We build narrow tractors and sprayers for vineyards and sell them through dealers. Growers can't find drivers for the spraying season, so we want a driverless narrow vineyard tractor with a mounted or towed air-blast sprayer.

1. It works in rows 2.2 m apart, with foliage 0.6 m wide and 1.6 m high. That leaves a lane 1.6 m wide.
2. It sprays the sides and tops of the vines along each lane, at 800 litres per hectare and 4.5 km/h. It carries 500 kg of liquid, including at least 400 litres of spray and 40 of rinse water.
3. It drives and turns by itself, and scans the vines on both sides. A person can also drive it, at up to 30 km/h on the road.
4. The outer front tyre turns within a 4 m radius. With its sprayer the tractor is at most 6.5 m long, 2.8 m high and 3,300 kg empty.
5. It climbs 25% slopes on wet grass. With a full sprayer, a fifth of the weight stays on the front wheels. Ground clearance is 180 mm.
6. It sprays for six hours between refuellings.
7. Other implements must fit: ISO 730 category 2 narrow (683 mm span, 610 mm mast, 28 and 25.4 mm pins, 950 mm transport height) and an ISO 500 type 1 shaft, 35 mm with six splines, at 540 rpm.
8. Anyone in front, at either side or on the seat can stop it. A stop or a power failure must halt it and hold it on the slope of item 5.
9. The driver is protected in a roll-over. Fan guards follow ISO 13857.
10. We plan 100 a year. We have machining, gear cutting, sheet metal, welding, painting and assembly. Our suppliers cover foundry and forge work, heat treatment, plastics moulding, printing, rubber, tube work, electronics and hydraulics.

---

**What the lane leaves room for**

The lane is 1.6 m wide, so I set the front tyres 1,400 mm over their outsides and keep everything below the foliage tops near that width. Only the sprayer's wings may reach over the vines.

A towed sprayer would need a drawbar about a metre long so that its drive shaft can bend in turns. Mounted, the outfit comes to 5.62 m; with the drawbar it passes 6.5 m, and the controller would have to reverse a trailer. I mount the sprayer.

I also consider batteries. Fan, pump and driving on the level take about 30 kW, so six hours need 180 kWh, or 1.2 t of cells at 0.15 kWh/kg. Even without the 350 kg engine the tractor would weigh about 3.95 t. I buy a 69 kW, 325 N m diesel and make its block part of the backbone, between the front frame and the clutch housing.

**Spraying down as well as sideways**

A bare axial fan reaches the tops of the vines only by blowing upward, and the mist goes over the row. I put a 710 mm fan behind a flat tower with side outlets from about 440 to 1,260 mm above the ground. Two wings spray down from above 1.7 m. Each is clamped by four bolts and can drop 25 degrees.

Ten nozzles of 1.5 L/min face the vines: 15 × 600 / (4.5 × 2.2) = 909 litres per hectare. An eleventh sits on the drift shield, so 16.5 L/min leave the tank. The pump gives 53, and the surplus stirs the tank. The 460 litre tank has a tunnel for the fan's shaft and lasts 28 minutes.

**One gear for the row, one shaft for the fan**

The fan must keep its speed while the tractor stops and reverses. A shaft from the engine therefore runs through the hollow main shaft to the power take-off's own clutch. Gears of 19 and 85 teeth give 536 rpm at 2,400, and a 1:3.9 gearbox turns the fan at about 2,090.

A hydrostatic drive would vary the speed freely, but it loses power all day for a job done at one speed. I use six constant-mesh gears and a bought shuttle with two ranges. Unmanned, the tractor stays in fourth low, 4.5 km/h, and the shuttle's wet clutches start, stop and reverse it. Sixth high gives 30 km/h. Dog clutches select the gears, so a driver changes gear only at rest.

Full, at 3.6 t on a 25% slope, it needs 8.6 kN for the climb and about 2.7 kN for rolling. On a 0.54 m wheel radius that is 6.1 kN m, against 7 kN m rated. Grip is the harder limit. With an empty tank the rear tyres hold about 7.3 kN on wet grass (friction 0.4), and the climb takes 9.8 kN. So the front axle is driven too, through a clutch that slips at 1,540 N m a wheel. Springs close it, and a coil opens it on the road and in tight turns.

The last reduction is a 12-tooth pinion and a 61-tooth bull gear, module 6 and 60 mm wide. A rear wheel that just slips on dry ground passes 5.4 kN m. On a 183 mm pitch radius that is 30 kN at the teeth, which calls for case-hardened 16MnCr5.

**Turning, lifting and balance**

With a 2,130 mm wheelbase, 40 degrees of lock would give a 4.25 m radius. I take 52 degrees on the inner wheel, which gives 3.55 m over the outer tyre. The frame rails arch over the wheels for this. Bevel gears run down through upright kingpins and put the axle's middle 75 mm above the hubs.

Upright pins leave the tyre's middle 170 mm outboard of the steering axis. Under the front weights, turning both wheels at a standstill takes about 2.0 kN m. The cylinder's 16 kN on 125 mm arms gives just that straight ahead, and less near full lock, so the controller steers while rolling.

Two 63 mm lift cylinders give 9.4 kN m at the rockshaft. Through 250 mm arms and rods 305 mm along the 801 mm links, that lifts 14 kN at the link ends. The full sprayer weighs 7 kN, but it also tips as it rises. I estimate that it asks 7.4 kN m, still to be tested.

Fifteen front weights of about 27 kg balance it. If the bare tractor's centre of mass lies 0.95 m ahead of the rear axle, the front wheels carry (2,400 × 0.95 + 405 × 3.0 − 720 × 1.65) / 2.13 = 1,080 kg, or 30% of 3,605 kg. Without the weights it would be 16%. Nose up on the slope, with the centre of mass 0.8 m high, 0.25 × 0.8 / 2.13 = 9% of the weight moves to the rear wheels. That leaves about 21% in front, where ten weights would leave 16%.

**Seeing and stopping**

The pod on the roll bar carries two satellite antennas and six cameras around its sides, above the foliage. Two crop cameras stand beside the nose. The computer and control board ride in a box on the hood. Their cables rise in a loop behind the hinge, so the hood opens 40 degrees without unplugging. The pod's loom runs down one leg of the roll bar.

Four stop buttons in series, on the nose, the dash and both fenders, open a safety relay. Shuttle, power take-off and spray valves drop out, and a spring pushes the brake pedal. Its pin only pushes, so the driver can always brake harder. The front clutch's coil drops out too, so the clutch closes and the brakes hold all four wheels.

**Making a hundred a year**

The cases are sand cast round cores, with 3 mm of stock on machined faces and draft on the rest. Welded boxes would need many internal seats and oil-tight seams. The front frame and most brackets are laser-cut plate, and the sprayer's frame is sawn tube. Tanks, fenders and wings are rotationally moulded, and the hood and grille are thermoformed in ASA; both processes use simple moulds. The blocks that follow the hood's curves are sintered in PA12. Engine, bevel sets, clutches, hydraulics, pump and sensors are bought.

Assembly starts with the gears on their shafts, which stand out of the rear case, then the rear axle, power take-off and engine. The front axle goes in from below. Hitch, platform, nose, hood and roll bar follow, then the sprayer and wheels. One oil bath serves the gears, rear axle and power take-off, with a sight glass at the rear.

**Check against the brief**

- Lane: met with the wings up. The drift shield reaches 714 mm from the centre line, so a centred, straight run needs 1,428 mm. Fully dropped, the wings' tips come down to about 1.5 m, which suits only lower vines.
- Spray rate: met, with 909 litres per hectare at 10 bar and 800 at about 7.7. Coverage is to be tested.
- Liquids: met, with 460 litres of spray and 44 of rinse water, about 504 kg against 500.
- Unmanned driving and scanning: to be tested. Road speed: met by the gearing.
- Turning radius 3.55 m (limit 4), length 5.62 m (6.5) and height 2.51 m over the whip antenna (2.8): met. Mass: 3,105 kg against 3,300 by estimate, without the second roll bar, to be weighed.
- Climbing: met by torque, with 6.1 of 7 kN m. Grip is enough at 0.4 with all wheels driven, 11.8 kN against 9.8 with an empty tank, to be tested on wet grass.
- Front share: met on the level by estimate, with 30% against 20%. Nose up on the slope, about 21% is too close to call, to be weighed on a slope before release because the centres of mass are guesses. The fifteen weights make the steering so heavy that the cylinder has nothing to spare at a standstill, so any more weight needs a larger one.
- Ground clearance: 203 mm under the front hubs against 180, but on unloaded tyres, so not yet shown. The tyre maker must say how far they sink under the front weights; beyond 23 mm, larger front tyres are needed, as the knuckles hang nearly as low as the hub covers.
- Six hours: two tanks hold 71 litres, and 30 kW burns about 9 litres an hour. To be tested.
- Hitch: pins of 28 and 25.4 mm, span of 683 mm and mast of 610 mm met. Transport height missed: the link ends rise to 837 mm, not 950. Lift rods set 50 mm shorter would give about 960 mm, but the links strike the lift cylinders' feet at about 850 mm. The links must bow down under those feet, with the rods pinned low in the bow to make up for the tyres' sinking under load, and the rods need deeper forks, all still to be worked out.
- Power take-off: met, with 540 rpm at 2,416 engine rpm on a 35 mm shaft with six splines.
- Stop buttons: met. A child or someone looking away won't press one, and nothing else stops the tractor for them: missed. Safety scanners facing both ways must open the same relay when no one drives, the rear one only in reverse with the spray shut, or the mist would trip it. Their heights, fields and the stopping distance are still to be worked out, the rear one's on a sprayer that tips as it rises. The model below lacks the scanners and this list's other changes, and all of them hold up its release.
- Holding on the slope: the tyres grip by estimate, to be tested on wet grass. Each brake must hold about 460 of its 1,500 N m with a full tank; whether the actuator's spring gives that through pedal and cables must be worked out before release. The front clutch closes when power fails, so all four wheels hold, and a 25% slope asks for friction of 0.25 against the 0.4 assumed. The rear tyres alone would need about 0.58, nose down with an empty tank.
- Roll-over: missed without a sprayer, otherwise to be tested. Upside down, the tractor then lies on roll bar and rear tyres, a line that passes the seat 1.4 m up, below the driver's head at about 1.9 m. A second bar must stand behind the seat. The 40 × 80 × 5 mm tube is weakest against a push from the side, so both bars need a deeper one, still to be worked out.
- Fan guards: met. Openings are 27 mm square or 18 mm slots, more than 120 mm from the blades.

design.py (build123d, millimetres) builds the pieces and their assembly, and ends with product, the parts list, where each made piece names the folder of its shop programs. Its other words: bodies: what moves as one, the first standing still; joins: how the copies of a body hold; joints: a tree, each at 0 in the pose drawn; stops: copies that meet at the end of a range; loops: pins that close a linkage; couples: gears, screws, belts and cables; followers: pushed along until they touch; rolls: how it runs on the floor; springs: their two ends; cables: drawn only; order: each copy with the way it comes from, and how far; show: about six seconds of the product at work; along: threaded on before the wire is fixed; carries: the load of its use; yearly: how many are made in a year; spec: the ratings, loads, sizes and flows of such a product; drives: what moves each axis; tools: tool points with their payload. Part 1 of 7:

FILE: design.py
"""Driverless narrow vineyard tractor with a three-point mounted air-blast sprayer."""
import functools
import math
from contextlib import contextmanager

from build123d import *

# The origin lies on the ground under the rear axle and the tractor faces -y. Cases and panels are drawn about this origin, round pieces about their own axis.

# General
DRAFT = 1.1
STOCK = 3  # on cast faces that are machined
SEAT_STOCK = 1.5  # cut off a casting's skin under bolt heads and plugs
SPOT_FACE = {8: 18, 12: 26, 16: 33}  # DIN 974
LEAD_IN = 0.8
PRESSURE_ANGLE = 20
BACKLASH = 0.2
SPLINES = {25: (1.25, 18), 30: (1.5, 18), 35: (1.75, 18), 40: (1.25, 30), 45: (1.5, 28), 50: (2.5, 18), 60: (3, 18), 70: (2.5, 26), 80: (2.5, 30)}  # outside diameter: module, teeth
SPLINE_PLAY = 0.1
COARSE = {3: 0.5, 4: 0.7, 5: 0.8, 6: 1, 8: 1.25, 10: 1.5, 12: 1.75, 16: 2, 20: 2.5}
FINE = {12: 1}  # of hose tails and nozzles
SEAT = 0.02  # k6 under a bearing's inner ring
CLEAR = {3: 3.4, 4: 4.5, 5: 5.5, 6: 6.6, 8: 9, 10: 11, 12: 13.5, 16: 17.5, 20: 22}
PILOT = 3.8  # for 4.8 thread-forming screws
RIVET_NUTS = {6: (9, 13, 1.5, 18, 6.5), 8: (11, 16, 1.5, 20.5, 8), 10: (13, 19, 2, 24.5, 10)}  # hole, head, its thickness, length, thread
BEARINGS = {"6209": (45, 85, 19), "QJ212": (60, 110, 22), "NJ210": (50, 90, 20), "32007": (35, 62, 18), "32913": (65, 90, 17),
            "30207": (35, 72, 18.25), "30208": (40, 80, 19.75), "30210": (50, 90, 21.75), "30214": (70, 125, 26.25)}

# Wheels
WHEELBASE = 2130
FRONT_TYRE = (730, 280, 406, 16)  # diameter, width, rim, lugs a side
REAR_TYRE = (1080, 280, 614, 20)
FRONT_TRACK = 1120
REAR_TRACK = 930
AXLE_Z = REAR_TYRE[0] / 2
FRONT_HUB_Z = FRONT_TYRE[0] / 2
REAR_STUDS = (203.2, 8)  # ISO 5711 hub
FRONT_STUDS = (152.4, 6)  # ISO 5711 hub
RIM_BOLTS = (500, 6)
DISC_X, DISC_T = 472, 10
FRONT_WEB, REAR_WEB = (61, 71), (17, 27)  # from the middle of each rim

# Transmission
GEAR_MODULE, GEAR_FACE = 4, 28
SPEEDS = [(23, 57), (27, 53), (31, 49), (35, 45), (39, 41), (45, 35)]  # at 2,400 rpm: 9.4 to 30 km/h in the high range, 2.4 to 7.5 in the low
WORKING_GEAR = 3  # fourth, low range: 4.5 km/h at rated speed
LOW_RANGE = 4
DROP_TEETH = (23, 27)
REAR_BEVEL, REAR_CROWN = 37 / 9, (112, 84)
BULL_MODULE, BULL_TEETH, BULL_SHIFT = 6, (12, 61), 0.33
PTO_MODULE, PTO_TEETH, PTO_FACE = 3, (19, 85), 38
CRANK_Z = AXLE_Z + GEAR_MODULE * sum(SPEEDS[0]) / 2
DROP_Z = AXLE_Z - GEAR_MODULE * sum(DROP_TEETH) / 2
PTO_Z = CRANK_Z - PTO_MODULE * sum(PTO_TEETH) / 2
DIFF_Y = -BULL_MODULE * sum(BULL_TEETH) / 2
CASE_FRONT, CASE_REAR, CASE_FLOOR, CASE_TOP = -370, 215, 330, 840
CASE_HALF, CASE_INSIDE, PAD_X = 185, 163, 193
WEB_X = (72, 92)
QUILL_D, QUILL_NOSE, QUILL_SHIM, QUILL_WINDOW = 110, 53, 0.5, 28  # the quills carry the differential and the bull pinions
QUILL_FLANGE, QUILL_CORE = 184, 76
CARRIER_HALF, BRAKE_X = 67, 201
BULL_X = (100, 160)
GEARBOX_FRONT, GEARBOX_HALF, GEARBOX_FLANGE = -812, 160, 17
BELL_FLANGE, BELL_SEAT_D, BELL_FLOOR, BELL_BOSS = 14, 358, 20, 20.5
WASHER_T, SLEEVE_L, HUB_L = 6, 32, 44
PAIR_L = 2 * SLEEVE_L + HUB_L
STACK_L = 3 * PAIR_L + HUB_L + SLEEVE_L
STACK_NIP = 0.5  # the splines are this much shorter, so that the thrust washers clamp the gears
STACK_Y = CASE_FRONT - WASHER_T
DOGS, DOG_SEAT, FORK_GROOVE = (98, 4), 11.97, 114
SHIFT, DETENT_Y = 10, -358
RAIL_D, RAIL_XS, RAIL_Z, RAIL_Y, RAIL_L = 14, (88, 106, 124), 760, -318, 482
INTERLOCK_Y, INTERLOCK_BALL = -334, 5.5  # a ball is 1.5 wider than the gap between two rails
FORK_YS = [STACK_Y - (k + 0.5) * PAIR_L for k in range(3)]
LEVER_Y, LEVER_Z, FINGER_Z = -720, 880, 761
GATE = (RAIL_Y - LEVER_Y - SHIFT, 10, 9)  # each rail's notch for the lever: place, width, depth
SHAFT_L, THROUGH_SHAFT_Y, FRONT_SHAFT_Y = 948, -905, -947  # the three drive shafts are alike
LEVER_BOLTS = [(RAIL_XS[1], LEVER_Y + y) for y in (-45, 45)]
DRAIN, OIL_FILLER, OIL_PORT, CLUTCH_FEED = (0, -100), (-106, -600), (-460, 430), (90, 790)
LOCK_FEED, SIGHT_GLASS = (-250, 690), (76, 505)  # one oil bath, up to the sight glass, serves gears, rear axle and power take-off
FRONT_OIL_WAYS, REAR_OIL_WAYS = [(-40, 373), (40, 373)], [(0, 420), (-80, 480), (80, 480)]
RETAINER_SCREWS, RETAINER_T = (128, 8), 4
SHUTTLE_BOLTS, SHUTTLE_PORT = (144, 4, 45), 160
TRUMPET_L, CUP_BACKS = 222, (22, 180)
TRUMPET_FLANGE, TRUMPET_SEAT_D = 18, 176
AXLE_SPACER = PAD_X + CUP_BACKS[0] - BEARINGS["30214"][2] - BULL_X[1]
TRUMPET_BOLTS = (198, 8, 22.5)
BRAKE_BOLTS = (160, 4, 45)
CAGE_BOLTS = (100, 4, 45)
CAGE_L, CAGE_FLANGE, CAGE_TIP, CAGE_CUPS = 70, 14, 129, (6, 34)
CAGE_CONES = (CAGE_CUPS[0] - BEARINGS["32007"][2], CAGE_CUPS[1] + BEARINGS["32007"][2])
BELL_BOLTS = (224, 6)
SAE_BOLTS = (381, 12, 15)  # SAE J617 no. 4 flywheel housing
GEARBOX_BOLTS = [(x, z) for x in (-172, 172) for z in (400, 520, 650, 770)]
GEARBOX_DOWELS = [(-172, 585), (172, 585)]
BELL_DOWELS = [(-104, CRANK_Z + 60), (104, CRANK_Z - 60)]
COVER_BOLTS = [(x, y) for x in (-174, 174) for y in (-310, -190, -70, 50)]
COVER_T, COVER_TOP = 20, 970
HOUSING_BOLTS = [(side * x, y) for side in (-1, 1) for x, y in ((174, 118), (174, 202), (100, 202))]  # before and behind the rockshaft, which pulls up with 60 kN at the rated lift
PTO_BOLTS = [(-150, 395), (150, 395), (-160, 680), (160, 680), (-120, 765), (120, 765)]
PTO_DOWELS = [(-155, 735), (155, 735)]
PTO_BACK, PTO_FLANGE, PTO_WALL = 297, 20, 21  # the wall is as thick as the flange that it feeds
TOP_BRACKET_BOLTS = [(x, z) for x in (-62, 62) for z in (650, 720)]

# Engine and front frame
ENGINE_Y = -1170  # flywheel housing's face
BLOCK_HALF = 135
FRAME_T, FRAME_TOP = 20, 628
ARCH_Z = 640  # the rails arch over the inner tyre at full lock with the axle rocked
FRAME_BOLTS = [(y, 590) for y in (-1700, -1620, -1540, -1460)]
BOLSTER_Z = 575
DECK_T = 8
DECK_Z = FRAME_TOP + DECK_T
RADIATOR_Y, UREA_Y, BATTERY_Y = -2160, -2345, -2620
CLEANER_AXIS = 74
TAIL_PIPE, PIPE_SHIELD_SCREWS = (-245, -1385), [(-1385, 676), (-1385, 862)]
BATTERY = (315, 175, 190)  # EN 50342-2 L4
STRAP_EAR, STRAP_SEAT, STRAP_DRAW = 28, 5, 1
STRAP_W, STRAP_T, TANK_STRAP_R = 40, 2, 58

# Front axle and steering
KINGPIN_X = 390
ROCK = 8
CENTRE_HALF, AXLE_PLUGS = 100, [(78, 0), (0, -73)]  # oil level and drain
DIFF_HALF, HALF_SHAFT_CUP = 112, KINGPIN_X - 82
ARM_BOLTS, ARM_FLANGE = (188, 6), 14
ARM_TUBE = 94
PORTAL = DROP_Z - FRONT_HUB_Z
FRONT_BEVEL, UPPER_BEVEL, LOWER_BEVEL = 37 / 9, 18 / 9, 26 / 18  # the front tyres lead by 1.3%
FRONT_CROWN, UPPER_CROWN, HUB_CROWN = (75, 52), (55, 36), (135, 121)  # pitch radii at heel and toe
HEAD_D, HEAD_BORE, HEAD_Z = 140, 122, 156  # the axle arm's gear head; heights are above the wheel's axis
UPPER_CUP, LOWER_CUP, KNUCKLE_FLOOR = 18, -74, -156
BRIDGE_HALF, BRIDGE_Z = 40, (-102, -28)  # joins the kingpin boss to the hub housing
KNUCKLE_ROUND = 18  # keeps the wall even round the shoulder of the lower gear housing
YOKE_Z, YOKE_T, TRUNNION_D = 160, 15, 40  # the upper steering bearing stands 212 above the lower one
YOKE_BOLTS = [(94, y) for y in (-28, 0, 28)]
KNUCKLE_BACK, HUB_COVER_X, HUB_FACE_X = 74, 129, FRONT_TRACK / 2 + FRONT_WEB[0] - KINGPIN_X  # from the kingpin
HUB_END, HUB_SEAL_X, HUB_SPIGOT = HUB_COVER_X - 30, HUB_COVER_X + 70, 282
HUB_CUPS = (HUB_COVER_X + 33.75, HUB_COVER_X + 46)
HUB_FLANGE, HUB_SEAT_D = 14, 270
HUB_COVER_BOLTS, HUB_PLUGS = (302, 6), (244, 2, 90)  # filler and drain
PIVOT_Y = 146  # from the axle to the middle of each pivot block
PIVOT_BOLT_X = 85
STEER_ARM, STEER_Z, STEER_ROD, STEER_Y, STEER_TRAVEL = 125, -28, KINGPIN_X - 145, 132, 88  # the inner wheel reaches 52 degrees
CYLINDER_BOLTS = [(x, z) for x in (-82, 82) for z in (-24, 6)]

# Hitch, ISO 730 category 2 narrow
ROCKSHAFT = (160, 920)
LIFT_ARM, RAM_ARM, LIFT_ANGLE = 250, 110, 10
LINK_PIVOT, LINK_END, LIFT_POINT = (150, 380), (942, 500), 305
LINK_SPAN = 683
LINK_T, LINK_H, LINK_EYE = 20, 76, 100
PIVOT_BALL, END_BALL = (40, 53, 62, 28, 22), (28.7, 56, 68, 45, 22)  # bore, ball, ring, their widths: ISO 12240-1 GE 40, and the ball of ISO 730
STABILISER_X, STABILISER_EYE, STABILISER_POINT = 285, 26, 225
LINCHPIN_AT = 55
TOP_PLATE_T, SHIELD_Z, SHIELD_L = 16, 628, 156
RAM_FOOT = (290, 566)
TOP_PIVOT, MAST_PIN = (350, 840), (LINK_END[0], LINK_END[1] + 610)
HITCH_PLATE_BOLTS = [(150, 520), (150, 740), (190, 590), (190, 680)]
PIN_D, FORK_GAP, ROD_GAP, CHEEK_T, TOP_GRIP = 25, 22, 26, 10, 72
FORK_GRIP = FORK_GAP + 2 * CHEEK_T
COLLAR_L = 5
HITCH_RANGE = (-28, 33)  # the link ends go from 184 to 837 above the ground
CROSS_YS = (440, 940)  # of the cardan shaft

# Front weights
WEIGHTS, WEIGHT_T = 15, 58
WEIGHT_BOTTOM, WEIGHT_TOP, WEIGHT_FRONT = 235, 600, -3100
HANGER_Y, HANGER_TOP = -2900, 545
WEIGHT_ROD, WEIGHT_ROD_L = (-2990, 400), 920
KEEPER, KEEPER_L = (HANGER_Y + FRAME_T / 2, WEIGHT_TOP + 6), 940
HANGER_BOLTS = [(-458, 384), (458, 384)]

# Hood; rows of crown y, crown z, half width, foot y and roundness, on the inside of the skin
HOOD_ROWS = [(-1140, 1252, 336, -1140, 0), (-1450, 1245, 336, -1450, 0), (-1750, 1231, 334, -1750, 0), (-2050, 1211, 331, -2040, 0), (-2330, 1184, 326, -2270, 0.05),
             (-2520, 1146, 320, -2390, 0.15), (-2660, 1092, 314, -2455, 0.25), (-2748, 1020, 310, -2490, 0.4), (-2780, 920, 309, -2510, 0.5), (-2788, 780, 309, -2525, 0.55), (-2786, 600, 309, -2540, 0.65)]
HOOD_SECTION = [(0, 1, 1), (0.25, 0.999, 0.985), (0.48, 0.996, 0.94), (0.58, 0.988, 0.9), (0.67, 0.975, 0.86), (0.79, 0.968, 0.79), (0.9, 0.925, 0.66), (0.966, 0.81, 0.47), (0.988, 0.67, 0.33), (1.008, 0.4, 0.17), (1.04, 0, 0)]  # share of width; of height, square and round
HOOD_FOOT, HOOD_EDGE, HOOD_REAR, HOOD_WALL = 580, 860, -1194, 3
BROW = [(0, 997), (106, 998), (208, 1018), (288, 1042)]  # the hood's front edge
HEADLAMP = [(70, 908, 8), (250, 908, 20), (274, 950, 30), (270, 1024, 6), (205, 1006, 0), (104, 984, 30)]
LAMP_SCREWS = [(130, 945), (235, 965)]
NOSE_Y, FIREWALL_Y, FIREWALL_T = -2520, -1190, 6
VENT_X, VENT_YS, VENT_SLOT, EAR_SLOT = (32, 180), range(-2255, -1790, 30), 10, 12
HOOD_RIBS, RIB_R, RIB_HIGH = [[(222, -1760), (214, -2100), (196, -2420), (165, -2600), (122, -2712)], [(278, -1560), (268, -1900), (252, -2150), (230, -2340)]], 56, 2
HOOD_HINGE, HINGE_X, HOOD_OPENS, SHOULDER_L = (-1218, 1272), 110, 40, 20
STAY_X, STAY_HEAD = 308, (-1600, 960)
LATCH_AT, LATCH_SCREWS, LATCH_PULL, RELEASE_AT, RELEASE_HOLE = (-2541, 1073), [(-30, 1046), (30, 1046)], 8, (-2400, 822), (-150, 1063)
GRILLE_SCREWS = [(-30, 930), (30, 930)]
BRACE_SCREW, HEAT_SHIELD_SCREWS = (252, 1185), [(-160, 1192), (160, 1192)]
STOP_AT, STOP_TILT, STOP_LEAD = (0, -2730, 1059), 42, (-20, 988)
BOX_AT, BOX_TILT, BOX_HALF, BOX_LONG, BOX_FRONT, BOX_REAR, BOX_FLOOR = (0, -1550, 1246), 2.4, 190, 200, 62, 104, 14

# Roll bar and sensor pod
ROPS_Y, ROPS_X, ROPS_TOP, ROPS_JOINT = -1235, 425, 2210, 1200
ROPS_TUBE = (40, 80, 5)
ROPS_BEND, POST_BEND = 190, 130
ROPS_PAD = 215
ROPS_BOLTS = [(ROPS_Y + y, CRANK_Z + z) for y in (-35, 35) for z in (-55, 55)]
HINGE_ZS = (1235, 1300)
BRACE_T, TIE_ZS = 4, (1570, 1755, 1970)
BOTTLE_AT, BOTTLE_D, BAND_ZS, SPINE_T = (ROPS_X + 12, ROPS_Y + 102, 1150), 75, (1050, 1110), 6
POD_Z, POD_UP, POD_DOWN, POD_WALL, POD_SEAM = 2201, 108, 64, 3, 1
POD_PLAN = [(80, -215), (355, -170), (392, -115), (392, 115), (355, 170), (80, 215)]  # half of the outline at the seam
POD_LEANS = (6, 16)  # of the upper and the lower shell's walls
POD_POSTS = [(x, y) for x in (-150, 150) for y in (-95, 95)]
CARRIER_Z, POD_STRAP_X = ROPS_TOP + ROPS_TUBE[0] / 2, 195
POD_PILLARS = (CARRIER_Z - POD_Z + POD_DOWN - POD_WALL, POD_Z + POD_UP - POD_WALL - CARRIER_Z - 6)
RECEIVER_SCREWS = [(20, 0), (100, 0)]
DOME_X, STUB_X, WHIP_X, DOME_CAMERA = 238, -55, -402, (0, -130)
CROP_X, CROP_Y, CROP_Z = 437, -2840, 782
ARM_BASE_X, ARM_SCREWS = 190, [(0, -36), (0, 36)]
MAST_AT, MAST_L = (74, 20), 300

# Operator's station
FLOOR_Z, PLATFORM_T, TUNNEL_HALF, BRACKET_T = 640, 8, 176, 8
PLATFORM_BOLTS = [(-106, -760), (-106, -440), (106, -440)]
FENDER_X, FENDER_W, FENDER_TOP = 300, 205, 1140
FENDER_RAIL, FENDER_DEEP, FENDER_SKIN = (28, 46), 20, 4  # only the rail beside the tyre is deep; 40 stay free over the lugs
SEAT_BOLTS = [(x, y) for x in (-110, 110) for y in (-320, -20)]
WALL_BOLTS = [(-280, 900), (20, 900)]
FUEL_X, FUEL_Y, FUEL_TANK = 345, -870, (230, 560, 310)
SMALL_TANK, RINSE_TANK = (170, 290, 320), (440, 270, 410)
VALVES_AT = (-600, 760)
VALVE_BOLTS = [(VALVES_AT[0] + y, VALVES_AT[1]) for y in (-108, 108)]
COLUMN_AT, COLUMN_TILT, COLUMN_L = (0, -1000, 1010), 30, 270
COWL_Y, DASH_HOLES = -1041, [(-70, 1150), (70, 1150), (135, 1070), (-140, 1075)]
COWL_PILLAR, COWL_WINDOW = COWL_Y - FIREWALL_Y - FIREWALL_T - 3, 70
FIREWALL_GROMMETS = [(-254, 1000), (254, 1000), (0, 1180)]
FUSE_BOX_Z = 1050
FUSE_BOX_SCREWS = [(-80, FUSE_BOX_Z + 66), (80, FUSE_BOX_Z + 66), (0, FUSE_BOX_Z - 66)]
PEDAL_PIVOT, BRAKE_Z, BRAKE_TRAVEL = (-925, 690), 800, 50
PEDAL_T, PEDAL_HALF, PEDAL_BORE, PEDAL_HUB, PUSH_PIN = 8, 24, 30, 32, 12
PEDAL_SWITCH, SPRING_ARM, SPRING_ANCHOR, HOOK_HOLE = (-902, 714), 62, (-794, 745), 6.5
FOOT_PEDALS, FOOT_PEDAL_BOLTS = [(-420, -880), (340, -880)], [(-48, 0), (48, 0)]  # accelerator and clutch
CONSOLE_AT, CONSOLE_BOLTS = (-170, 1010), [(-100, 0), (100, 0)]
EMBLEM_X, EMBLEM_Y, EMBLEM_TOP = 80, 84, 1635
EMBLEM_SCREWS, BLADE_BOLTS = [(0, -85), (0, -215)], (40, 80)
AMBER_X, AMBER_Z, STALK_Y, STALK_BOLTS = 335, 1240, 180, (1030, 1070)

# Sprayer
TUBE, TUBE_DEEP, POST_DEEP, TUBE_WALL = 60, 80, 120, 5
SKID_Z, SHELF_Z, TOWER_POST_Z, MAST_Z = 280, 700, 940, MAST_PIN[1] - 70
POST_Y, TIE_ENDS = LINK_END[0] - (POST_DEEP - TUBE_DEEP) / 2, ((900, 620), (1390, 320))
POST_X = LINK_SPAN / 2 - TUBE / 2
TANK, TANK_Y, TANK_Z = (860, 750, 810), 1655, 400  # 460 litres, and 44 of rinse water
STRAP_YS = (1470, 1840)
BEARER_L, BEARER_H = 960, 40
PUMP_FOOT, VALVE_X, VALVE_FOOT = 155, -260, 55
TAIL_L, SOCKET_L = 28, 12
SECTION_X = 160
PUMP_Y = 1150
TOWER_Y, TOWER_DEEP, TOWER_T = 2100, 163, 3
TOWER_SPACERS = [(425, 380), (430, 1270), (190, 1415), (400, 1475)]
GUARD_X, GUARD_Z, MESH, MESH_PITCH = 450, (390, 1290), 27, 30  # openings under 30 square, 120 from the blades (ISO 13857)
TOWER_BOLTS = [(x, z) for x in (-POST_X, POST_X) for z in (620, 900)]
FAN_Z, FAN_D, FAN_BLADES, FAN_RATIO, FAN_Y = 760, 710, 8, 3.9, 2330
FAN_BOX_BOLTS = [(x, z) for x in (-80, 80) for z in (450, 730)]
RING_L, FAN_SEAT = 250, FAN_Y - TOWER_Y - TOWER_T
WING_PIVOT, WING_DROP, WING_STOP = (372, 1652), 25, 50
WING_HALF = TOWER_DEEP / 2 - RIVET_NUTS[6][2]
WING_TOP = [(222, 1737), (460, 1818), (640, 1856), (800, 1866), (940, 1850), (1047, 1822)]
WING_UNDER = [(1040, 1782), (930, 1796), (780, 1796), (560, 1780), (400, 1745), (243, 1683)]
WING_SCREWS = [(1004, 1805), (802, 1817), (560, 1802), (300, 1730)]
BAR_X, BAR_ZS, NOZZLE_ZS = 390, (480, 1180), (560, 830, 1100)
SHIELD_BOLTS = [(-435, 700), (-435, 1020)]


# ---------------------------------------------------------------- Sketches and features
# A sketch square to X is drawn in (y, z), one square to Y in (x, z), one square to Z in (x, y).
CUT, KEEP = Mode.SUBTRACT, Mode.INTERSECT
SIDES = (-1, 1)
MIDDLE = [(0, 0)]
X, Y, Z = Vector(1, 0, 0), Vector(0, 1, 0), Vector(0, 0, 1)


def spot(axis, level, u=0, v=0):
    return Vector({"X": (level, u, v), "Y": (u, level, v), "Z": (u, v, level)}[axis])


def plane(axis, level):
    return {"X": Plane.YZ.offset(level), "Y": Plane.XZ.offset(-level), "Z": Plane.XY.offset(level)}[axis]


def polar(radius, angle, centre=(0, 0)):
    return centre[0] + radius * math.cos(math.radians(angle)), centre[1] + radius * math.sin(math.radians(angle))


def pitch_circle(d, count, start=0.0, centre=(0, 0)):
    return [polar(d / 2, start + 360 * k / count, centre) for k in range(count)]


def grid(us, vs):
    return [(u, v) for u in us for v in vs]


def both(points):
    """The points, and after them their mirror images in reverse order."""
    return [*points, *((-p[0], *p[1:]) for p in points[::-1] if p[0])]


def rounded_run(points, closed=True):
    """Lines through (u, v) or (u, v, corner radius)."""
    corners, edges = [], []
    for k, p in enumerate(points):
        here = Vector(p[:2])
        if len(p) < 3 or not p[2]:
            corners.append((here, None, here))
            continue
        a, b = ((Vector(q[:2]) - here).normalized() for q in (points[k - 1], points[(k + 1) % len(points)]))
        half = math.radians(a.get_angle(b)) / 2
        leg = p[2] / math.tan(half)
        corners.append((here + a * leg, here + (a + b).normalized() * (p[2] / math.sin(half) - p[2]), here + b * leg))
    for k, (start, middle, end) in enumerate(corners):
        if middle is not None:
            edges.append(Edge.make_three_point_arc(start, middle, end))
        onward = corners[(k + 1) % len(corners)][0]
        if (closed or k + 1 < len(corners)) and (onward - end).length > 1e-6:
            edges.append(Edge.make_line(end, onward))
    return Wire(edges)


def outline(points):
    face = Face(rounded_run(points))
    return face if face.normal_at().Z > 0 else Face(rounded_run(points[::-1]))


def oblong(u0, u1, v0, v1, r=0.0):
    return outline([(u0, v0, r), (u1, v0, r), (u1, v1, r), (u0, v1, r)])


def disc(d, centre=(0, 0)):
    return Face(Wire.make_circle(d / 2, Plane((*centre, 0))))


def beside(points, gap, closed=True):
    """The run of points moved to its left by gap; corner radii grow or shrink to match."""
    moved = []
    for k, p in enumerate(points):
        here = Vector(p[:2])
        a, b = (here - Vector(points[k - 1][:2])).normalized(), (Vector(points[(k + 1) % len(points)][:2]) - here).normalized()
        a, b = (b, b) if not closed and k == 0 else (a, a) if not closed and k == len(points) - 1 else (a, b)
        there = here + Z.cross(a + b) * (gap / (1 + a.dot(b)))
        moved.append((there.X, there.Y, p[2] - gap * math.copysign(1, a.cross(b).Z) if len(p) > 2 and p[2] else 0))
    return moved


def folded(points, t, inside=None):
    """The section of a bent sheet that lies to the left of the points; a third number is a bend's own inside radius."""
    run = [points[0]]
    for a, p, b in zip(points, points[1:], points[2:]):
        left = (p[0] - a[0]) * (b[1] - p[1]) > (p[1] - a[1]) * (b[0] - p[0])
        run.append((*p[:2], (p[2] if len(p) > 2 else inside or 1.5 * t) + t * left))
    run.append(points[-1])
    return outline(run + beside(run, t, closed=False)[::-1])


def pad(sketch, axis, start, end, mode=Mode.ADD, draft=0.0):
    """Extrudes one sketch or several between two levels."""
    faces = [plane(axis, start) * face for face in (sketch if isinstance(sketch, list) else [sketch])]
    way = spot(axis, end - start).normalized()
    extrude([f if f.normal_at().dot(way) > 0 else -f for f in faces], abs(end - start), dir=way, taper=draft, mode=mode)


def drafted(sketch, axis, half, middle=0.0, draft=DRAFT):
    """Extrudes a sketch to both sides of a mould's parting."""
    for side in SIDES:
        pad(sketch, axis, middle, middle + side * half, draft=draft)


def studs(d, centres, axis, start, end, mode=Mode.ADD):
    pad([disc(d, c) for c in centres], axis, start, end, mode)


def holes(d, centres, axis, start, end):
    studs(d, centres, axis, start, end, CUT)


def block(x0, x1, y0, y1, z0, z1, r=0.0, mode=Mode.ADD):
    box = Solid.make_box(abs(x1 - x0), abs(y1 - y0), abs(z1 - z0), Plane((min(x0, x1), min(y0, y1), min(z0, z1))))
    add(box.fillet(r, box.edges()) if r else box, mode=mode)


def turned(profile, axis="Z", centre=(0, 0), mode=Mode.ADD):
    """Revolves a closed profile of (diameter, level) or (diameter, level, corner radius)."""
    origin, way, out = spot(axis, 0, *centre), spot(axis, 1), spot(axis, 0, 1, 0)
    face = Plane(origin, out, out.cross(way)) * outline([(p[0] / 2, *p[1:]) for p in profile])
    revolve(face, Axis(origin, way), mode=mode)


def stepped(start, *steps, bore=0.0, edge=LEAD_IN):
    """The profile of a shaft or sleeve: (diameter, level where it ends) from start on, with both ends chamfered."""
    points, level = [], start
    for d, end in steps:
        points, level = points + [(d, level), (d, end)], end
    if edge:
        (d0, _), (d1, _) = points[0], points[-1]
        points = [(d0 - 2 * edge, start), (d0, start + edge), *points[1:-1], (d1, level - edge), (d1 - 2 * edge, level)]
    if bore and edge:
        return [(bore, start + edge), (bore + 2 * edge, start), *points, (bore + 2 * edge, level), (bore, level - edge)]
    return [(bore, start), *points, (bore, level)]


def bolt_seat(d, level, side=1):
    """Faces the back of a round cast flange, from its rim in to a diameter."""
    turned(stepped(level, (2 * d, level + side * STOCK), bore=d, edge=0), mode=CUT)


def flank(module, teeth, radius, shift=0.0, backlash=0.0):
    """Half the angle that an involute tooth covers at a radius."""
    pressure = math.radians(PRESSURE_ANGLE)
    roll = math.acos(min(1, module * teeth / 2 * math.cos(pressure) / radius))
    thick = module * (math.pi / 2 + 2 * shift * math.tan(pressure)) - backlash
    return math.degrees(thick / (module * teeth) + math.tan(pressure) - pressure - math.tan(roll) + roll)


def tip_d(module, teeth, shift=0.0):
    return module * (teeth + 2 + 2 * shift)


def cut_teeth(module, teeth, start, end, shift=0.0, backlash=BACKLASH):
    """Cuts the gaps of a spur wheel about Z, with rounded roots; a tooth stands on +X."""
    tip = tip_d(module, teeth, shift) / 2
    root, edges = tip - 2.25 * module, []
    half = lambda r: flank(module, teeth, r, shift, backlash)
    foot = root + 0.45 * module
    blend = [(root + up * module, half(foot) + math.degrees(out * (1 - max(shift, 0) / 2) * module / root)) for up, out in ((0, 0.37), (0.12, 0.13))]
    side = blend + [(r, half(r)) for r in (foot + (tip + 0.1 - foot) * k / 4 for k in range(5))]
    for k in range(teeth):
        a, b, c = ([Vector(polar(r, 360 * (k + n) / teeth + s * angle)) for r, angle in side] for n, s in ((0, 1), (1, -1), (1, 1)))
        edges += [Edge.make_line(a[0], b[0]), Edge.make_line(b[-1], c[-1]), *(e for q in (a, b) for e in (Edge.make_three_point_arc(*q[:3]), Edge.make_spline(q[2:])))]
    pad(Face(Wire.make_circle(tip + 0.6), [Wire(edges)]), "Z", start, end, CUT)


def cut_spline(d, start, end):
    cut_teeth(*SPLINES[d], start, end, backlash=SPLINE_PLAY)


def spline_minor(d):
    return round(d - 2.4 * SPLINES[d][0], 1)


def spline_outline(d, play=0.08):
    """The broach for a hub on an involute spline of outside diameter d; a negative play gives a bought shaft's end."""
    module, teeth = SPLINES[d]
    half = [(r, flank(module, teeth, r) + math.degrees(play / r)) for r in (d / 2 - 1.35 * module, d / 2 - 0.75 * module, d / 2 + 2 * play)]
    return [polar(r, 360 * k / teeth + s * a) for k in range(teeth) for s in SIDES for r, a in half[::-s]]


def spline_bore(d, start, end):
    holes(spline_minor(d), MIDDLE, "Z", start, end)
    pad(outline(spline_outline(d)), "Z", start, end, CUT)


def hexagon(across_flats):
    return outline(pitch_circle(across_flats / math.cos(math.pi / 6), 6))


def link_outline(a, da, b, db):
    """Two circles and their common tangents."""
    heading = math.degrees(math.atan2(b[1] - a[1], b[0] - a[0]))
    open_by = math.degrees(math.acos((da - db) / 2 / math.dist(a, b)))
    p, q = ([polar(d / 2, heading + t, c) for t in (open_by, far, -open_by)] for c, d, far in ((a, da, 180), (b, db, 0)))
    return Face(Wire([Edge.make_three_point_arc(*p), Edge.make_line(p[2], q[2]), Edge.make_three_point_arc(*q[::-1]), Edge.make_line(q[0], p[0])]))


def arc_slot(radius, width, start, end, centre=(0, 0)):
    """A round-ended slot along an arc."""
    arcs = [[polar(r, a, centre) for a in (start, (start + end) / 2, end)] for r in (radius + width / 2, radius - width / 2)]
    caps = [[arcs[0][k], polar(width / 2, a + turn, polar(radius, a, centre)), arcs[1][k]] for k, a, turn in ((0, start, -90), (2, end, 90))]
    return Face(Wire([Edge.make_three_point_arc(*p) for p in arcs + caps]))


def bar(d, *points, mode=Mode.ADD):
    """A round bar or pipe through the points, with a ball at each knee."""
    for a, b in zip(points, points[1:]):
        run = Vector(b) - Vector(a)
        add(Solid.make_cylinder(d / 2, run.length, Plane(a, z_dir=run)), mode=mode)
    for knee in points[1:-1]:
        add(Pos(knee) * Solid.make_sphere(0.56 * d), mode=mode)


def lying_drum(d, axis, start, end, centre=(0, 0)):
    """A cast drum that lies in the parting y = 0; both ends fall away from the parting by the draft."""
    rise = d / 2 * math.tan(math.radians(DRAFT))
    roof = [(start, -d / 2 - 1), (end, -d / 2 - 1), (end + rise, 0), (end, d / 2 + 1), (start, d / 2 + 1), (start - rise, 0)]
    with BuildPart() as drum:
        studs(d, [centre], axis, start - rise - 1, end + rise + 1)
        pad(outline(roof if axis == "X" else [p[::-1] for p in roof]), "Z" if axis == "X" else "X", -1000, 1000, KEEP)
    add(drum.part)


def at(origin, z=Z, x=None):
    """The place that turns a piece's Z and X to these directions."""
    return Location(Plane(origin, x_dir=(X if abs(Vector(z).normalized().X) < 1e-6 else Y if abs(Vector(z).Y) < 1e-6 else Z.cross(z)) if x is None else x, z_dir=z))


def mirrored(part, about=Plane.YZ):
    with BuildPart() as other:
        mirror(part, about)
    return other.part


# ---------------------------------------------------------------- Standard parts
HEXAGONS = {5: (8, 3.5, 4.7), 6: (10, 4, 5.2), 8: (13, 5.3, 6.8), 10: (16, 6.4, 8.4), 12: (18, 7.5, 10.8), 16: (24, 10, 14.8), 20: (30, 12.5, 18)}  # flats, head, nut


def make_bolt(d, length):
    with BuildPart() as bolt:
        pad(hexagon(HEXAGONS[d][0]), "Z", 0, HEXAGONS[d][1])
        studs(d, MIDDLE, "Z", -length, 0)
    return bolt.part


def make_cap_screw(d, length):
    with BuildPart() as screw:
        turned(stepped(-length, (d, 0), ({3: 5.5, 4: 7, 6: 10, 8: 13, 12: 18}[d], d), edge=0))
        pad(hexagon(0.8 * d), "Z", 0.45 * d, d, CUT)
    return screw.part


def make_round_head_screw(d, length, head, high):
    with BuildPart() as screw:
        turned([(0, -length), (d, -length), (d, 0), (head, 0), (head, 0.3 * high), (0.55 * head, high), (0, high)])
        pad(hexagon(0.6 * d), "Z", 0.4 * high, high, CUT)
    return screw.part


def make_nut(d, high=None):
    with BuildPart() as nut:
        pad(hexagon(HEXAGONS[d][0]), "Z", 0, high or HEXAGONS[d][2])
        holes(d, MIDDLE, "Z", 0, d)
    return nut.part


def make_lock_nut(d):
    flats, _, high = HEXAGONS[d]
    with BuildPart() as nut:
        add(make_nut(d))
        turned([(d, high), (0.94 * flats, high), (0.8 * flats, high + 0.3 * d), (d, high + 0.3 * d)])
    return nut.part


def make_rivet_nut(d):
    hole, head, rim, length, threaded = RIVET_NUTS[d]
    with BuildPart() as nut:
        turned(stepped(rim - length, (hole, 0), (head, rim), bore=d, edge=0))
        holes(d + 1, MIDDLE, "Z", rim - length + threaded, rim)
    return nut.part


def make_ring(bore, outside, length, edge=0.0):
    with BuildPart() as ring:
        turned(stepped(0, (outside, length), bore=bore, edge=edge))
    return ring.part


def make_bearing_ring(size, outer):
    """A ring of a ball or roller bearing; the rolling elements are drawn with the ring that keeps them: the outer one of type NJ, else the inner."""
    bore, outside, width = BEARINGS[size]
    d = lambda share: bore + share * (outside - bore) + 0.05 * outer
    if size.startswith("3"):
        race = [(d(0.66), 0), (d(0.9), 0.8 * width), (outside, 0.8 * width), (outside, 0)] if outer else [(bore, 0.08 * width), (d(0.684), 0.08 * width), (d(0.9), 0.8 * width), (d(0.45), width), (bore, width)]
    elif size.startswith("NJ"):
        rollers, rib = [(d(0.68), 0.22 * width), (d(0.24), 0.22 * width), (d(0.24), 0.78 * width), (d(0.68), 0.78 * width)], 0.79 * width
        race = [(outside, 0), (d(0.68), 0), *rollers, (d(0.68), width), (outside, width)] if outer else [(bore, 0), (d(0.2), 0), (d(0.24), 0.15 * width), (d(0.24), rib), (d(0.35), rib), (d(0.35), width), (bore, width)]
    else:
        track = [(d(0.66), 0.3 * width), (d(0.8), 0.5 * width), (d(0.66), 0.7 * width)]
        race = [(outside, 0), (d(0.66), 0), *track, (d(0.66), width), (outside, width)] if outer else [(bore, 0), (d(0.32), 0), (d(0.32), 0.25 * width), *track, (d(0.32), 0.75 * width), (d(0.32), width), (bore, width)]
    with BuildPart() as ring:
        turned(race)
    return ring.part


def make_seal(shaft, outside, width):
    """ISO 6194 lip seal; the lip is drawn free, 0.8 under the shaft."""
    with BuildPart() as seal:
        turned([(shaft + 2, 0), (outside, 0), (outside, width), (outside - 4, width), (outside - 4, 2), (shaft + 6, 2), (shaft + 4, width - 1), (shaft - 0.8, width - 2)])
    return seal.part


def make_dowel(d, length):
    with BuildPart() as pin:
        turned(stepped(min(length, 0), (d, max(length, 0)), edge=0.06 * d))
    return pin.part


def make_end_cover(d, width):
    with BuildPart() as cover:
        turned([(0, 0), (d, 0), (d, width - 1), (d - 1, width), (d - 5, width), (d - 5, 2), (0, 2)])
    return cover.part


DETENT_BALL = RAIL_Z + RAIL_D / 2 + math.sqrt(4 ** 2 - 3 ** 2) - CASE_TOP  # an 8 ball in a notch 6 wide


def make_plunger():
    """Stands under the lift cover; its ball lies in a notch of the shift rail."""
    with BuildPart() as plunger:
        studs(11, MIDDLE, "Z", DETENT_BALL - 1, 0)
        holes(8.1, MIDDLE, "Z", DETENT_BALL - 1, DETENT_BALL + 22)
    return plunger.part


def make_plunger_ball():
    with BuildPart() as ball:
        turned([(0, DETENT_BALL - 4), (8, DETENT_BALL - 4, 3.99), (8, DETENT_BALL + 20), (0, DETENT_BALL + 20)])
    return ball.part


def make_pivot_bolt(d, grip):
    """Its nut seats on the shoulder, and doesn't close the fork."""
    with BuildPart() as pin:
        turned(stepped(-grip - 13, (20, -grip), (d, 0), edge=0))
        pad(hexagon(36), "Z", 0, 10)
    return pin.part


# ---------------------------------------------------------------- Transmission cases
@functools.cache
def rear_case_blank():
    with BuildPart() as blank:
        drafted(outline([(CASE_FRONT - 5.5, CASE_FLOOR, 8), (CASE_REAR + 5.5, CASE_FLOOR, 8), (CASE_REAR + 5.5, CASE_TOP + 5.5, 6), (CASE_FRONT - 5.5, CASE_TOP + 5.5, 6)]), "X", CASE_HALF)
        for side in SIDES:
            for seat in (disc(232, (0, AXLE_Z)), disc(192, (DIFF_Y, AXLE_Z)), oblong(120, 210, 350, 775, 20)):
                pad(seat, "X", side * CASE_HALF, side * (PAD_X + STOCK), draft=5)
    return blank.part


@functools.cache
def rear_case_core():
    with BuildPart() as core:
        pad(outline([(CASE_FRONT + 24, CASE_FLOOR + 18, 10), (CASE_REAR - 23, CASE_FLOOR + 18, 10), (CASE_REAR - 23, CASE_TOP + 3), (CASE_FRONT + 24, CASE_TOP + 3)]), "X", -CASE_INSIDE, CASE_INSIDE)
        for side in SIDES:
            pad(outline([(CASE_FRONT, CASE_FLOOR), (DIFF_Y + 76, CASE_FLOOR), (DIFF_Y + 76, AXLE_Z + 76, 60), (CASE_FRONT, AXLE_Z + 76)]), "X", side * WEB_X[0], side * WEB_X[1], CUT)
        holes(136, [(0, AXLE_Z)], "Y", CASE_FRONT, CASE_FRONT + 30)
        pad(oblong(70, CASE_HALF, RAIL_Z - 17, RAIL_Z + 17, 10), "Y", CASE_FRONT, INTERLOCK_Y + 10, CUT)
        drafted(oblong(CASE_FRONT + 25, CASE_REAR - 24, CASE_TOP - 5, CASE_TOP + 60), "X", 130)
    return core.part


def make_rear_case():
    with BuildPart() as case:
        add(rear_case_blank())
        add(rear_case_core(), mode=CUT)
        block(-PAD_X, PAD_X, CASE_FRONT, CASE_REAR, 0, CASE_TOP, mode=KEEP)
        holes(QUILL_D, [(DIFF_Y, AXLE_Z)], "X", -PAD_X, PAD_X)
        holes(PIVOT_BALL[0], [LINK_PIVOT], "X", -PAD_X, PAD_X)
        holes(145, [(0, AXLE_Z)], "X", -PAD_X, PAD_X)
        for side in SIDES:
            holes(12, pitch_circle(*TRUMPET_BOLTS, (0, AXLE_Z)), "X", side * PAD_X, side * (PAD_X - 24))
            holes(12, pitch_circle(*BRAKE_BOLTS, (DIFF_Y, AXLE_Z)), "X", side * PAD_X, side * CASE_INSIDE)
            holes(16, HITCH_PLATE_BOLTS, "X", side * PAD_X, side * (PAD_X - 25))
        for oil_ways, face, way in ((FRONT_OIL_WAYS, CASE_FRONT, 1), (REAR_OIL_WAYS, CASE_REAR, -1)):
            holes(76, [(0, CRANK_Z)], "Y", face, face + way * 24)
            holes(85, [(0, CRANK_Z)], "Y", face, face + way * 19)
            holes(22, oil_ways, "Y", face, face + way * 28)
        holes(100, [(0, AXLE_Z)], "Y", CASE_FRONT, CASE_FRONT + 30)
        holes(BEARINGS["QJ212"][1], [(0, AXLE_Z)], "Y", CASE_FRONT, CASE_FRONT + BEARINGS["QJ212"][2])
        holes(85, [(0, PTO_Z)], "Y", CASE_REAR, CASE_REAR - 19.5)
        holes(RAIL_D + 0.1, [(x, RAIL_Z) for x in RAIL_XS], "Y", CASE_FRONT, INTERLOCK_Y + 10)
        holes(INTERLOCK_BALL + 0.1, [(INTERLOCK_Y, RAIL_Z)], "X", RAIL_XS[0], RAIL_XS[2])
        holes(6.8, [(INTERLOCK_Y, RAIL_Z)], "X", RAIL_XS[2], CASE_HALF)
        holes(8, [(INTERLOCK_Y, RAIL_Z)], "X", CASE_HALF - 16, CASE_HALF)
        holes(12, GEARBOX_BOLTS, "Y", CASE_FRONT, CASE_FRONT + 24)
        holes(12, PTO_BOLTS, "Y", CASE_REAR, CASE_REAR - 19)
        holes(10, GEARBOX_DOWELS, "Y", CASE_FRONT, CASE_FRONT + 14)
        holes(10, PTO_DOWELS, "Y", CASE_REAR, CASE_REAR - 14)
        holes(10, COVER_BOLTS, "Z", CASE_TOP, CASE_TOP - 24)
        holes(12, HOUSING_BOLTS, "Z", CASE_TOP, CASE_TOP - 30)
        holes(11, [(x, DETENT_Y) for x in RAIL_XS], "Z", CASE_TOP, RAIL_Z)
        holes(16, [DRAIN], "Z", CASE_FLOOR - 1, CASE_FLOOR + 18)
        holes(8, pitch_circle(*RETAINER_SCREWS, 0, (0, AXLE_Z)), "Y", CASE_FRONT, CASE_FRONT + 18)
        holes(12, [CLUTCH_FEED, LOCK_FEED], "X", CASE_INSIDE, CASE_HALF)
        holes(SPOT_FACE[16], [DRAIN], "Z", CASE_FLOOR - 1, CASE_FLOOR + SEAT_STOCK)
        for d, centres in ((12, [CLUTCH_FEED, LOCK_FEED]), (8, [(INTERLOCK_Y, RAIL_Z)])):
            holes(SPOT_FACE[d], centres, "X", CASE_HALF - SEAT_STOCK, CASE_HALF)
    return case.part


def make_bearing_retainer():
    """Takes the bevel pinion's thrust."""
    with BuildPart() as ring:
        turned(stepped(0, (150, RETAINER_T), bore=98, edge=0))
        holes(CLEAR[8], pitch_circle(*RETAINER_SCREWS), "Z", 0, RETAINER_T)
    return ring.part


def quill_blank():
    barrel, flange, face, back = QUILL_D + 2 * STOCK, QUILL_FLANGE + 2 * STOCK, PAD_X + QUILL_SHIM - STOCK, BRAKE_X + STOCK
    with BuildPart() as blank:
        turned([(0, QUILL_NOSE - STOCK), (barrel - 1, QUILL_NOSE - STOCK), (barrel + 5, face, 4), (flange - 1, face), (flange, back), (0, back)])
    return blank.part


def quill_turned():
    with BuildPart() as quill:
        turned(stepped(QUILL_NOSE, (QUILL_D - 0.04, PAD_X + QUILL_SHIM), (QUILL_FLANGE, BRAKE_X)))
        turned([(0, QUILL_NOSE), (92, QUILL_NOSE), (90, QUILL_NOSE + 1), (90, CARRIER_HALF), (82, CARRIER_HALF), (82, WEB_X[0]), (90, WEB_X[0]), (90, BRAKE_X - 1), (92, BRAKE_X), (0, BRAKE_X)], mode=CUT)
    return quill.part


def make_quill():
    """Its nose holds a bearing of the differential, its bore both bearings of a bull pinion; the bull gear reaches in through the window."""
    with BuildPart() as quill:
        add(quill_turned())
        block(QUILL_WINDOW, QUILL_D, -QUILL_D, QUILL_D, BULL_X[0] - 4, BULL_X[1] + 4, mode=CUT)
        holes(CLEAR[12], pitch_circle(*BRAKE_BOLTS), "Z", PAD_X, BRAKE_X)
    return quill.part


def make_quill_shim():
    """Chosen to set the preload of the differential's bearings and the backlash of its crown wheel."""
    with BuildPart() as shim:
        turned(stepped(0, (QUILL_FLANGE, QUILL_SHIM), bore=QUILL_D + 2, edge=0))
        holes(CLEAR[12], pitch_circle(*BRAKE_BOLTS), "Z", 0, QUILL_SHIM)
    return shim.part


def make_oil_elbow():
    with BuildPart() as elbow:
        for d, mode in ((34.9, Mode.ADD), (31, CUT)):
            bar(d, (0, 0, 0), (0, 0, 50), (70, 0, 50), mode=mode)
    return elbow.part


def make_pipe_gland():
    with BuildPart() as gland:
        add(make_screw_in_sensor(12, 14, 17, 20))
        holes(6.1, MIDDLE, "Z", -14, 20)
    return gland.part


def cone_spacer(size, cups):
    """Start and length of the tube between two taper bearings; it is faced to give 0.05 of end float."""
    inset = 0.08 * BEARINGS[size][2]
    return cups[0] - inset, cups[1] - cups[0] + 2 * inset


REAR_SPACER, FRONT_SPACER = cone_spacer("30214", CUP_BACKS), cone_spacer("30210", HUB_CUPS)


@functools.cache
def gear_case_blank():
    flange = CASE_FRONT - GEARBOX_FLANGE - SEAT_STOCK
    with BuildPart() as blank:
        pad(oblong(-CASE_HALF, CASE_HALF, CASE_FLOOR, CASE_TOP - 0.5, 30), "Y", CASE_FRONT + STOCK, flange, draft=DRAFT)
        pad(oblong(-40, 40, 825, CASE_TOP + 5.5, 4), "Y", CASE_FRONT + STOCK, flange, draft=DRAFT)  # pad for the serial number
        pad(oblong(-GEARBOX_HALF, GEARBOX_HALF, 349, 819, 42), "Y", flange, GEARBOX_FRONT - STOCK, draft=DRAFT)
        for side in SIDES:  # the platform's ribs run into the front wall, from where they are fed
            pad(oblong(side * RAIL_XS[1] - 30, side * RAIL_XS[1] + 30, 780, CASE_TOP + 10.5, 12), "Y", CASE_FRONT + STOCK, GEARBOX_FRONT - STOCK, draft=DRAFT)
    return blank.part


@functools.cache
def gear_case_core():
    with BuildPart() as core:
        pad(oblong(-148, 148, 361, 807, 30), "Y", CASE_FRONT + STOCK, GEARBOX_FRONT + 30, draft=DRAFT)
        pad(oblong(-148, 148, 361, 807, 30), "Y", CASE_FRONT + STOCK, CASE_FRONT + 120, draft=3)
    return core.part


def make_gear_case():
    with BuildPart() as case:
        add(gear_case_blank())
        add(gear_case_core(), mode=CUT)
        block(-200, 200, GEARBOX_FRONT, CASE_FRONT, 0, 900, mode=KEEP)
        for side in SIDES:
            block(side * 60, side * 150, GEARBOX_FRONT, CASE_FRONT, CASE_TOP, 900, mode=CUT)
            block(side * (GEARBOX_HALF + 1), side * 200, GEARBOX_FRONT, CASE_FRONT - GEARBOX_FLANGE, 0, 900, mode=CUT)
        holes(CLEAR[12], GEARBOX_BOLTS, "Y", CASE_FRONT, CASE_FRONT - GEARBOX_FLANGE)
        holes(10.05, GEARBOX_DOWELS, "Y", CASE_FRONT, CASE_FRONT - GEARBOX_FLANGE)
        holes(85, [(0, CRANK_Z), (0, AXLE_Z)], "Y", GEARBOX_FRONT, GEARBOX_FRONT + 30)
        holes(80, [(0, DROP_Z)], "Y", GEARBOX_FRONT, GEARBOX_FRONT + 30)
        holes(RAIL_D + 0.1, [(x, RAIL_Z) for x in RAIL_XS], "Y", GEARBOX_FRONT, GEARBOX_FRONT + 30)
        holes(16, pitch_circle(*BELL_BOLTS, 0, (0, CRANK_Z)), "Y", GEARBOX_FRONT, GEARBOX_FRONT + 25)
        holes(8, pitch_circle(*CAGE_BOLTS, (0, DROP_Z)), "Y", GEARBOX_FRONT, GEARBOX_FRONT + 18)
        holes(10, BELL_DOWELS, "Y", GEARBOX_FRONT, GEARBOX_FRONT + 14)
        holes(10, PLATFORM_BOLTS + LEVER_BOLTS, "Z", CASE_TOP, CASE_TOP - 24)
        holes(42, [(RAIL_XS[1], LEVER_Y + 7)], "Z", CASE_TOP, 780)
        holes(20, [OIL_FILLER], "Z", CASE_TOP, 785)
        holes(35, [OIL_PORT], "X", -170, 170)
    return case.part


BELL_L = GEARBOX_FRONT - ENGINE_Y


def bell_blank():
    with BuildPart() as blank:
        turned([(0, -STOCK), (296, -STOCK), (344, BELL_L - BELL_FLANGE - SEAT_STOCK, 6), (408, BELL_L - BELL_FLANGE - SEAT_STOCK), (409, BELL_L + STOCK), (0, BELL_L + STOCK)])
    return blank.part


def bell_core():
    with BuildPart() as core:
        turned([(0, -50), (94, -50), (100, -STOCK), (100, BELL_FLOOR), (274, BELL_FLOOR, 8), (322, BELL_L + STOCK), (314, BELL_L + 60), (0, BELL_L + 60)])
        pad([disc(30, centre) for centre in pitch_circle(*BELL_BOLTS)], "Z", BELL_FLOOR, BELL_BOSS + SEAT_STOCK, CUT, draft=10)
    return core.part


def make_clutch_housing():
    with BuildPart() as bell:
        add(bell_blank())
        add(bell_core(), mode=CUT)
        block(-250, 250, -250, 250, 0, BELL_L, mode=KEEP)
        bolt_seat(BELL_SEAT_D, BELL_L - BELL_FLANGE, -1)
        holes(SPOT_FACE[16], pitch_circle(*BELL_BOLTS), "Z", BELL_BOSS, BELL_BOSS + STOCK)
        holes(CLEAR[16], pitch_circle(*BELL_BOLTS), "Z", 0, BELL_BOSS)
        holes(10.05, [(x, z - CRANK_Z) for x, z in BELL_DOWELS], "Z", 0, BELL_FLOOR)
        holes(8, pitch_circle(*SHUTTLE_BOLTS), "Z", 0, BELL_FLOOR)
        holes(CLEAR[10], pitch_circle(*SAE_BOLTS), "Z", BELL_L - BELL_FLANGE, BELL_L)
        holes(24, [(0, SHUTTLE_PORT)], "Y", 120, 200)
    return bell.part


def lift_cover_blank():
    with BuildPart() as blank:
        pad(oblong(-CASE_HALF - 5, CASE_HALF + 5, CASE_FRONT, CASE_REAR + 4, 10), "Z", CASE_TOP - STOCK, CASE_TOP + COVER_T, draft=2)
        pad(oblong(-CASE_HALF - 3, CASE_HALF + 3, ROCKSHAFT[0] - 56, ROCKSHAFT[0] + 56, 12), "Z", CASE_TOP + COVER_T, COVER_TOP + STOCK, draft=DRAFT)
        fillet(blank.edges().group_by(Axis.Z)[-1], 2)
    return blank.part


def lift_cover_core():
    with BuildPart() as core:
        for level in (CASE_TOP + 6, CASE_TOP - 40):
            pad(oblong(-155, 155, CASE_FRONT + 30, CASE_REAR - 25, 20), "Z", CASE_TOP - STOCK, level, draft=3)
        block(-138, 138, ROCKSHAFT[0] - 36, ROCKSHAFT[0] + 29, CASE_TOP - 25, ROCKSHAFT[1] + 34, 20)
    return core.part

def make_lift_cover():
    with BuildPart() as cover:
        add(lift_cover_blank())
        add(lift_cover_core(), mode=CUT)
        split(bisect_by=plane("Z", CASE_TOP))
        split(bisect_by=plane("Z", COVER_TOP), keep=Keep.BOTTOM)
        holes(55, [ROCKSHAFT], "X", -PAD_X, PAD_X)
        holes(CLEAR[10], COVER_BOLTS, "Z", CASE_TOP, CASE_TOP + COVER_T)
        holes(CLEAR[12], HOUSING_BOLTS, "Z", CASE_TOP, COVER_TOP)
        holes(10, SEAT_BOLTS, "Z", CASE_TOP, CASE_TOP + COVER_T)
    return cover.part


PTO_SKIN = CASE_REAR + PTO_FLANGE + SEAT_STOCK
PTO_ROOM = both([(0, PTO_Z - 137), (137, PTO_Z - 137, 130), (137, PTO_Z + 60, 90), (70, CRANK_Z + 48, 30), (0, CRANK_Z + 48)])


def pto_case_blank():
    with BuildPart() as blank:
        pad(oblong(-178, 178, 372, 790, 30), "Y", CASE_REAR - STOCK, PTO_SKIN, draft=2)
        pad(outline(beside(PTO_ROOM, -PTO_WALL)), "Y", PTO_SKIN, PTO_BACK + STOCK, draft=2)
    return blank.part


def pto_case_core():
    with BuildPart() as core:
        for level in (CASE_REAR + 50, CASE_REAR - 50):
            pad(outline(PTO_ROOM), "Y", CASE_REAR - STOCK, level, draft=2)
    return core.part


def make_pto_case():
    with BuildPart() as case:
        add(pto_case_blank())
        add(pto_case_core(), mode=CUT)
        block(-200, 200, CASE_REAR, PTO_BACK, 0, 900, mode=KEEP)
        holes(85, [(0, PTO_Z), (0, CRANK_Z)], "Y", CASE_REAR + 50, CASE_REAR + 69.5)
        holes(62, [(0, PTO_Z)], "Y", CASE_REAR + 50, PTO_BACK)
        holes(SPOT_FACE[12], PTO_BOLTS, "Y", CASE_REAR + PTO_FLANGE, PTO_SKIN)
        holes(CLEAR[12], PTO_BOLTS, "Y", CASE_REAR, PTO_SKIN)
        holes(10.05, PTO_DOWELS, "Y", CASE_REAR, PTO_SKIN)
        holes(12, TOP_BRACKET_BOLTS, "Y", PTO_BACK, CASE_REAR + 50)
        holes(20, [SIGHT_GLASS], "Y", PTO_BACK, CASE_REAR + 50)
    return case.part


def trumpet_blank():
    with BuildPart() as blank:
        turned([(0, -8 - STOCK), (151, -8 - STOCK), (152, -STOCK), (231, -STOCK), (230, TRUMPET_FLANGE + SEAT_STOCK), (164, TRUMPET_FLANGE + SEAT_STOCK, 5), (154, TRUMPET_L + STOCK), (0, TRUMPET_L + STOCK)])
    return blank.part


def round_core(d, start, end):
    with BuildPart() as core:
        turned([(0, start - 45), (d - 6, start - 45), (d, start), (d, end), (d - 6, end + 45), (0, end + 45)])
    return core.part


def make_trumpet():
    with BuildPart() as trumpet:
        add(trumpet_blank())
        turned([(127, -8), (143, -8), (144.95, -7), (144.95, 0), (224, 0), (224, TRUMPET_L), (127, TRUMPET_L), (125, TRUMPET_L - 1), (125, CUP_BACKS[1]), (116, CUP_BACKS[1]),
                (116, CUP_BACKS[0]), (125, CUP_BACKS[0]), (125, -7)], mode=KEEP)
        bolt_seat(TRUMPET_SEAT_D, TRUMPET_FLANGE)
        holes(CLEAR[12], pitch_circle(*TRUMPET_BOLTS), "Z", 0, TRUMPET_FLANGE)
    return trumpet.part
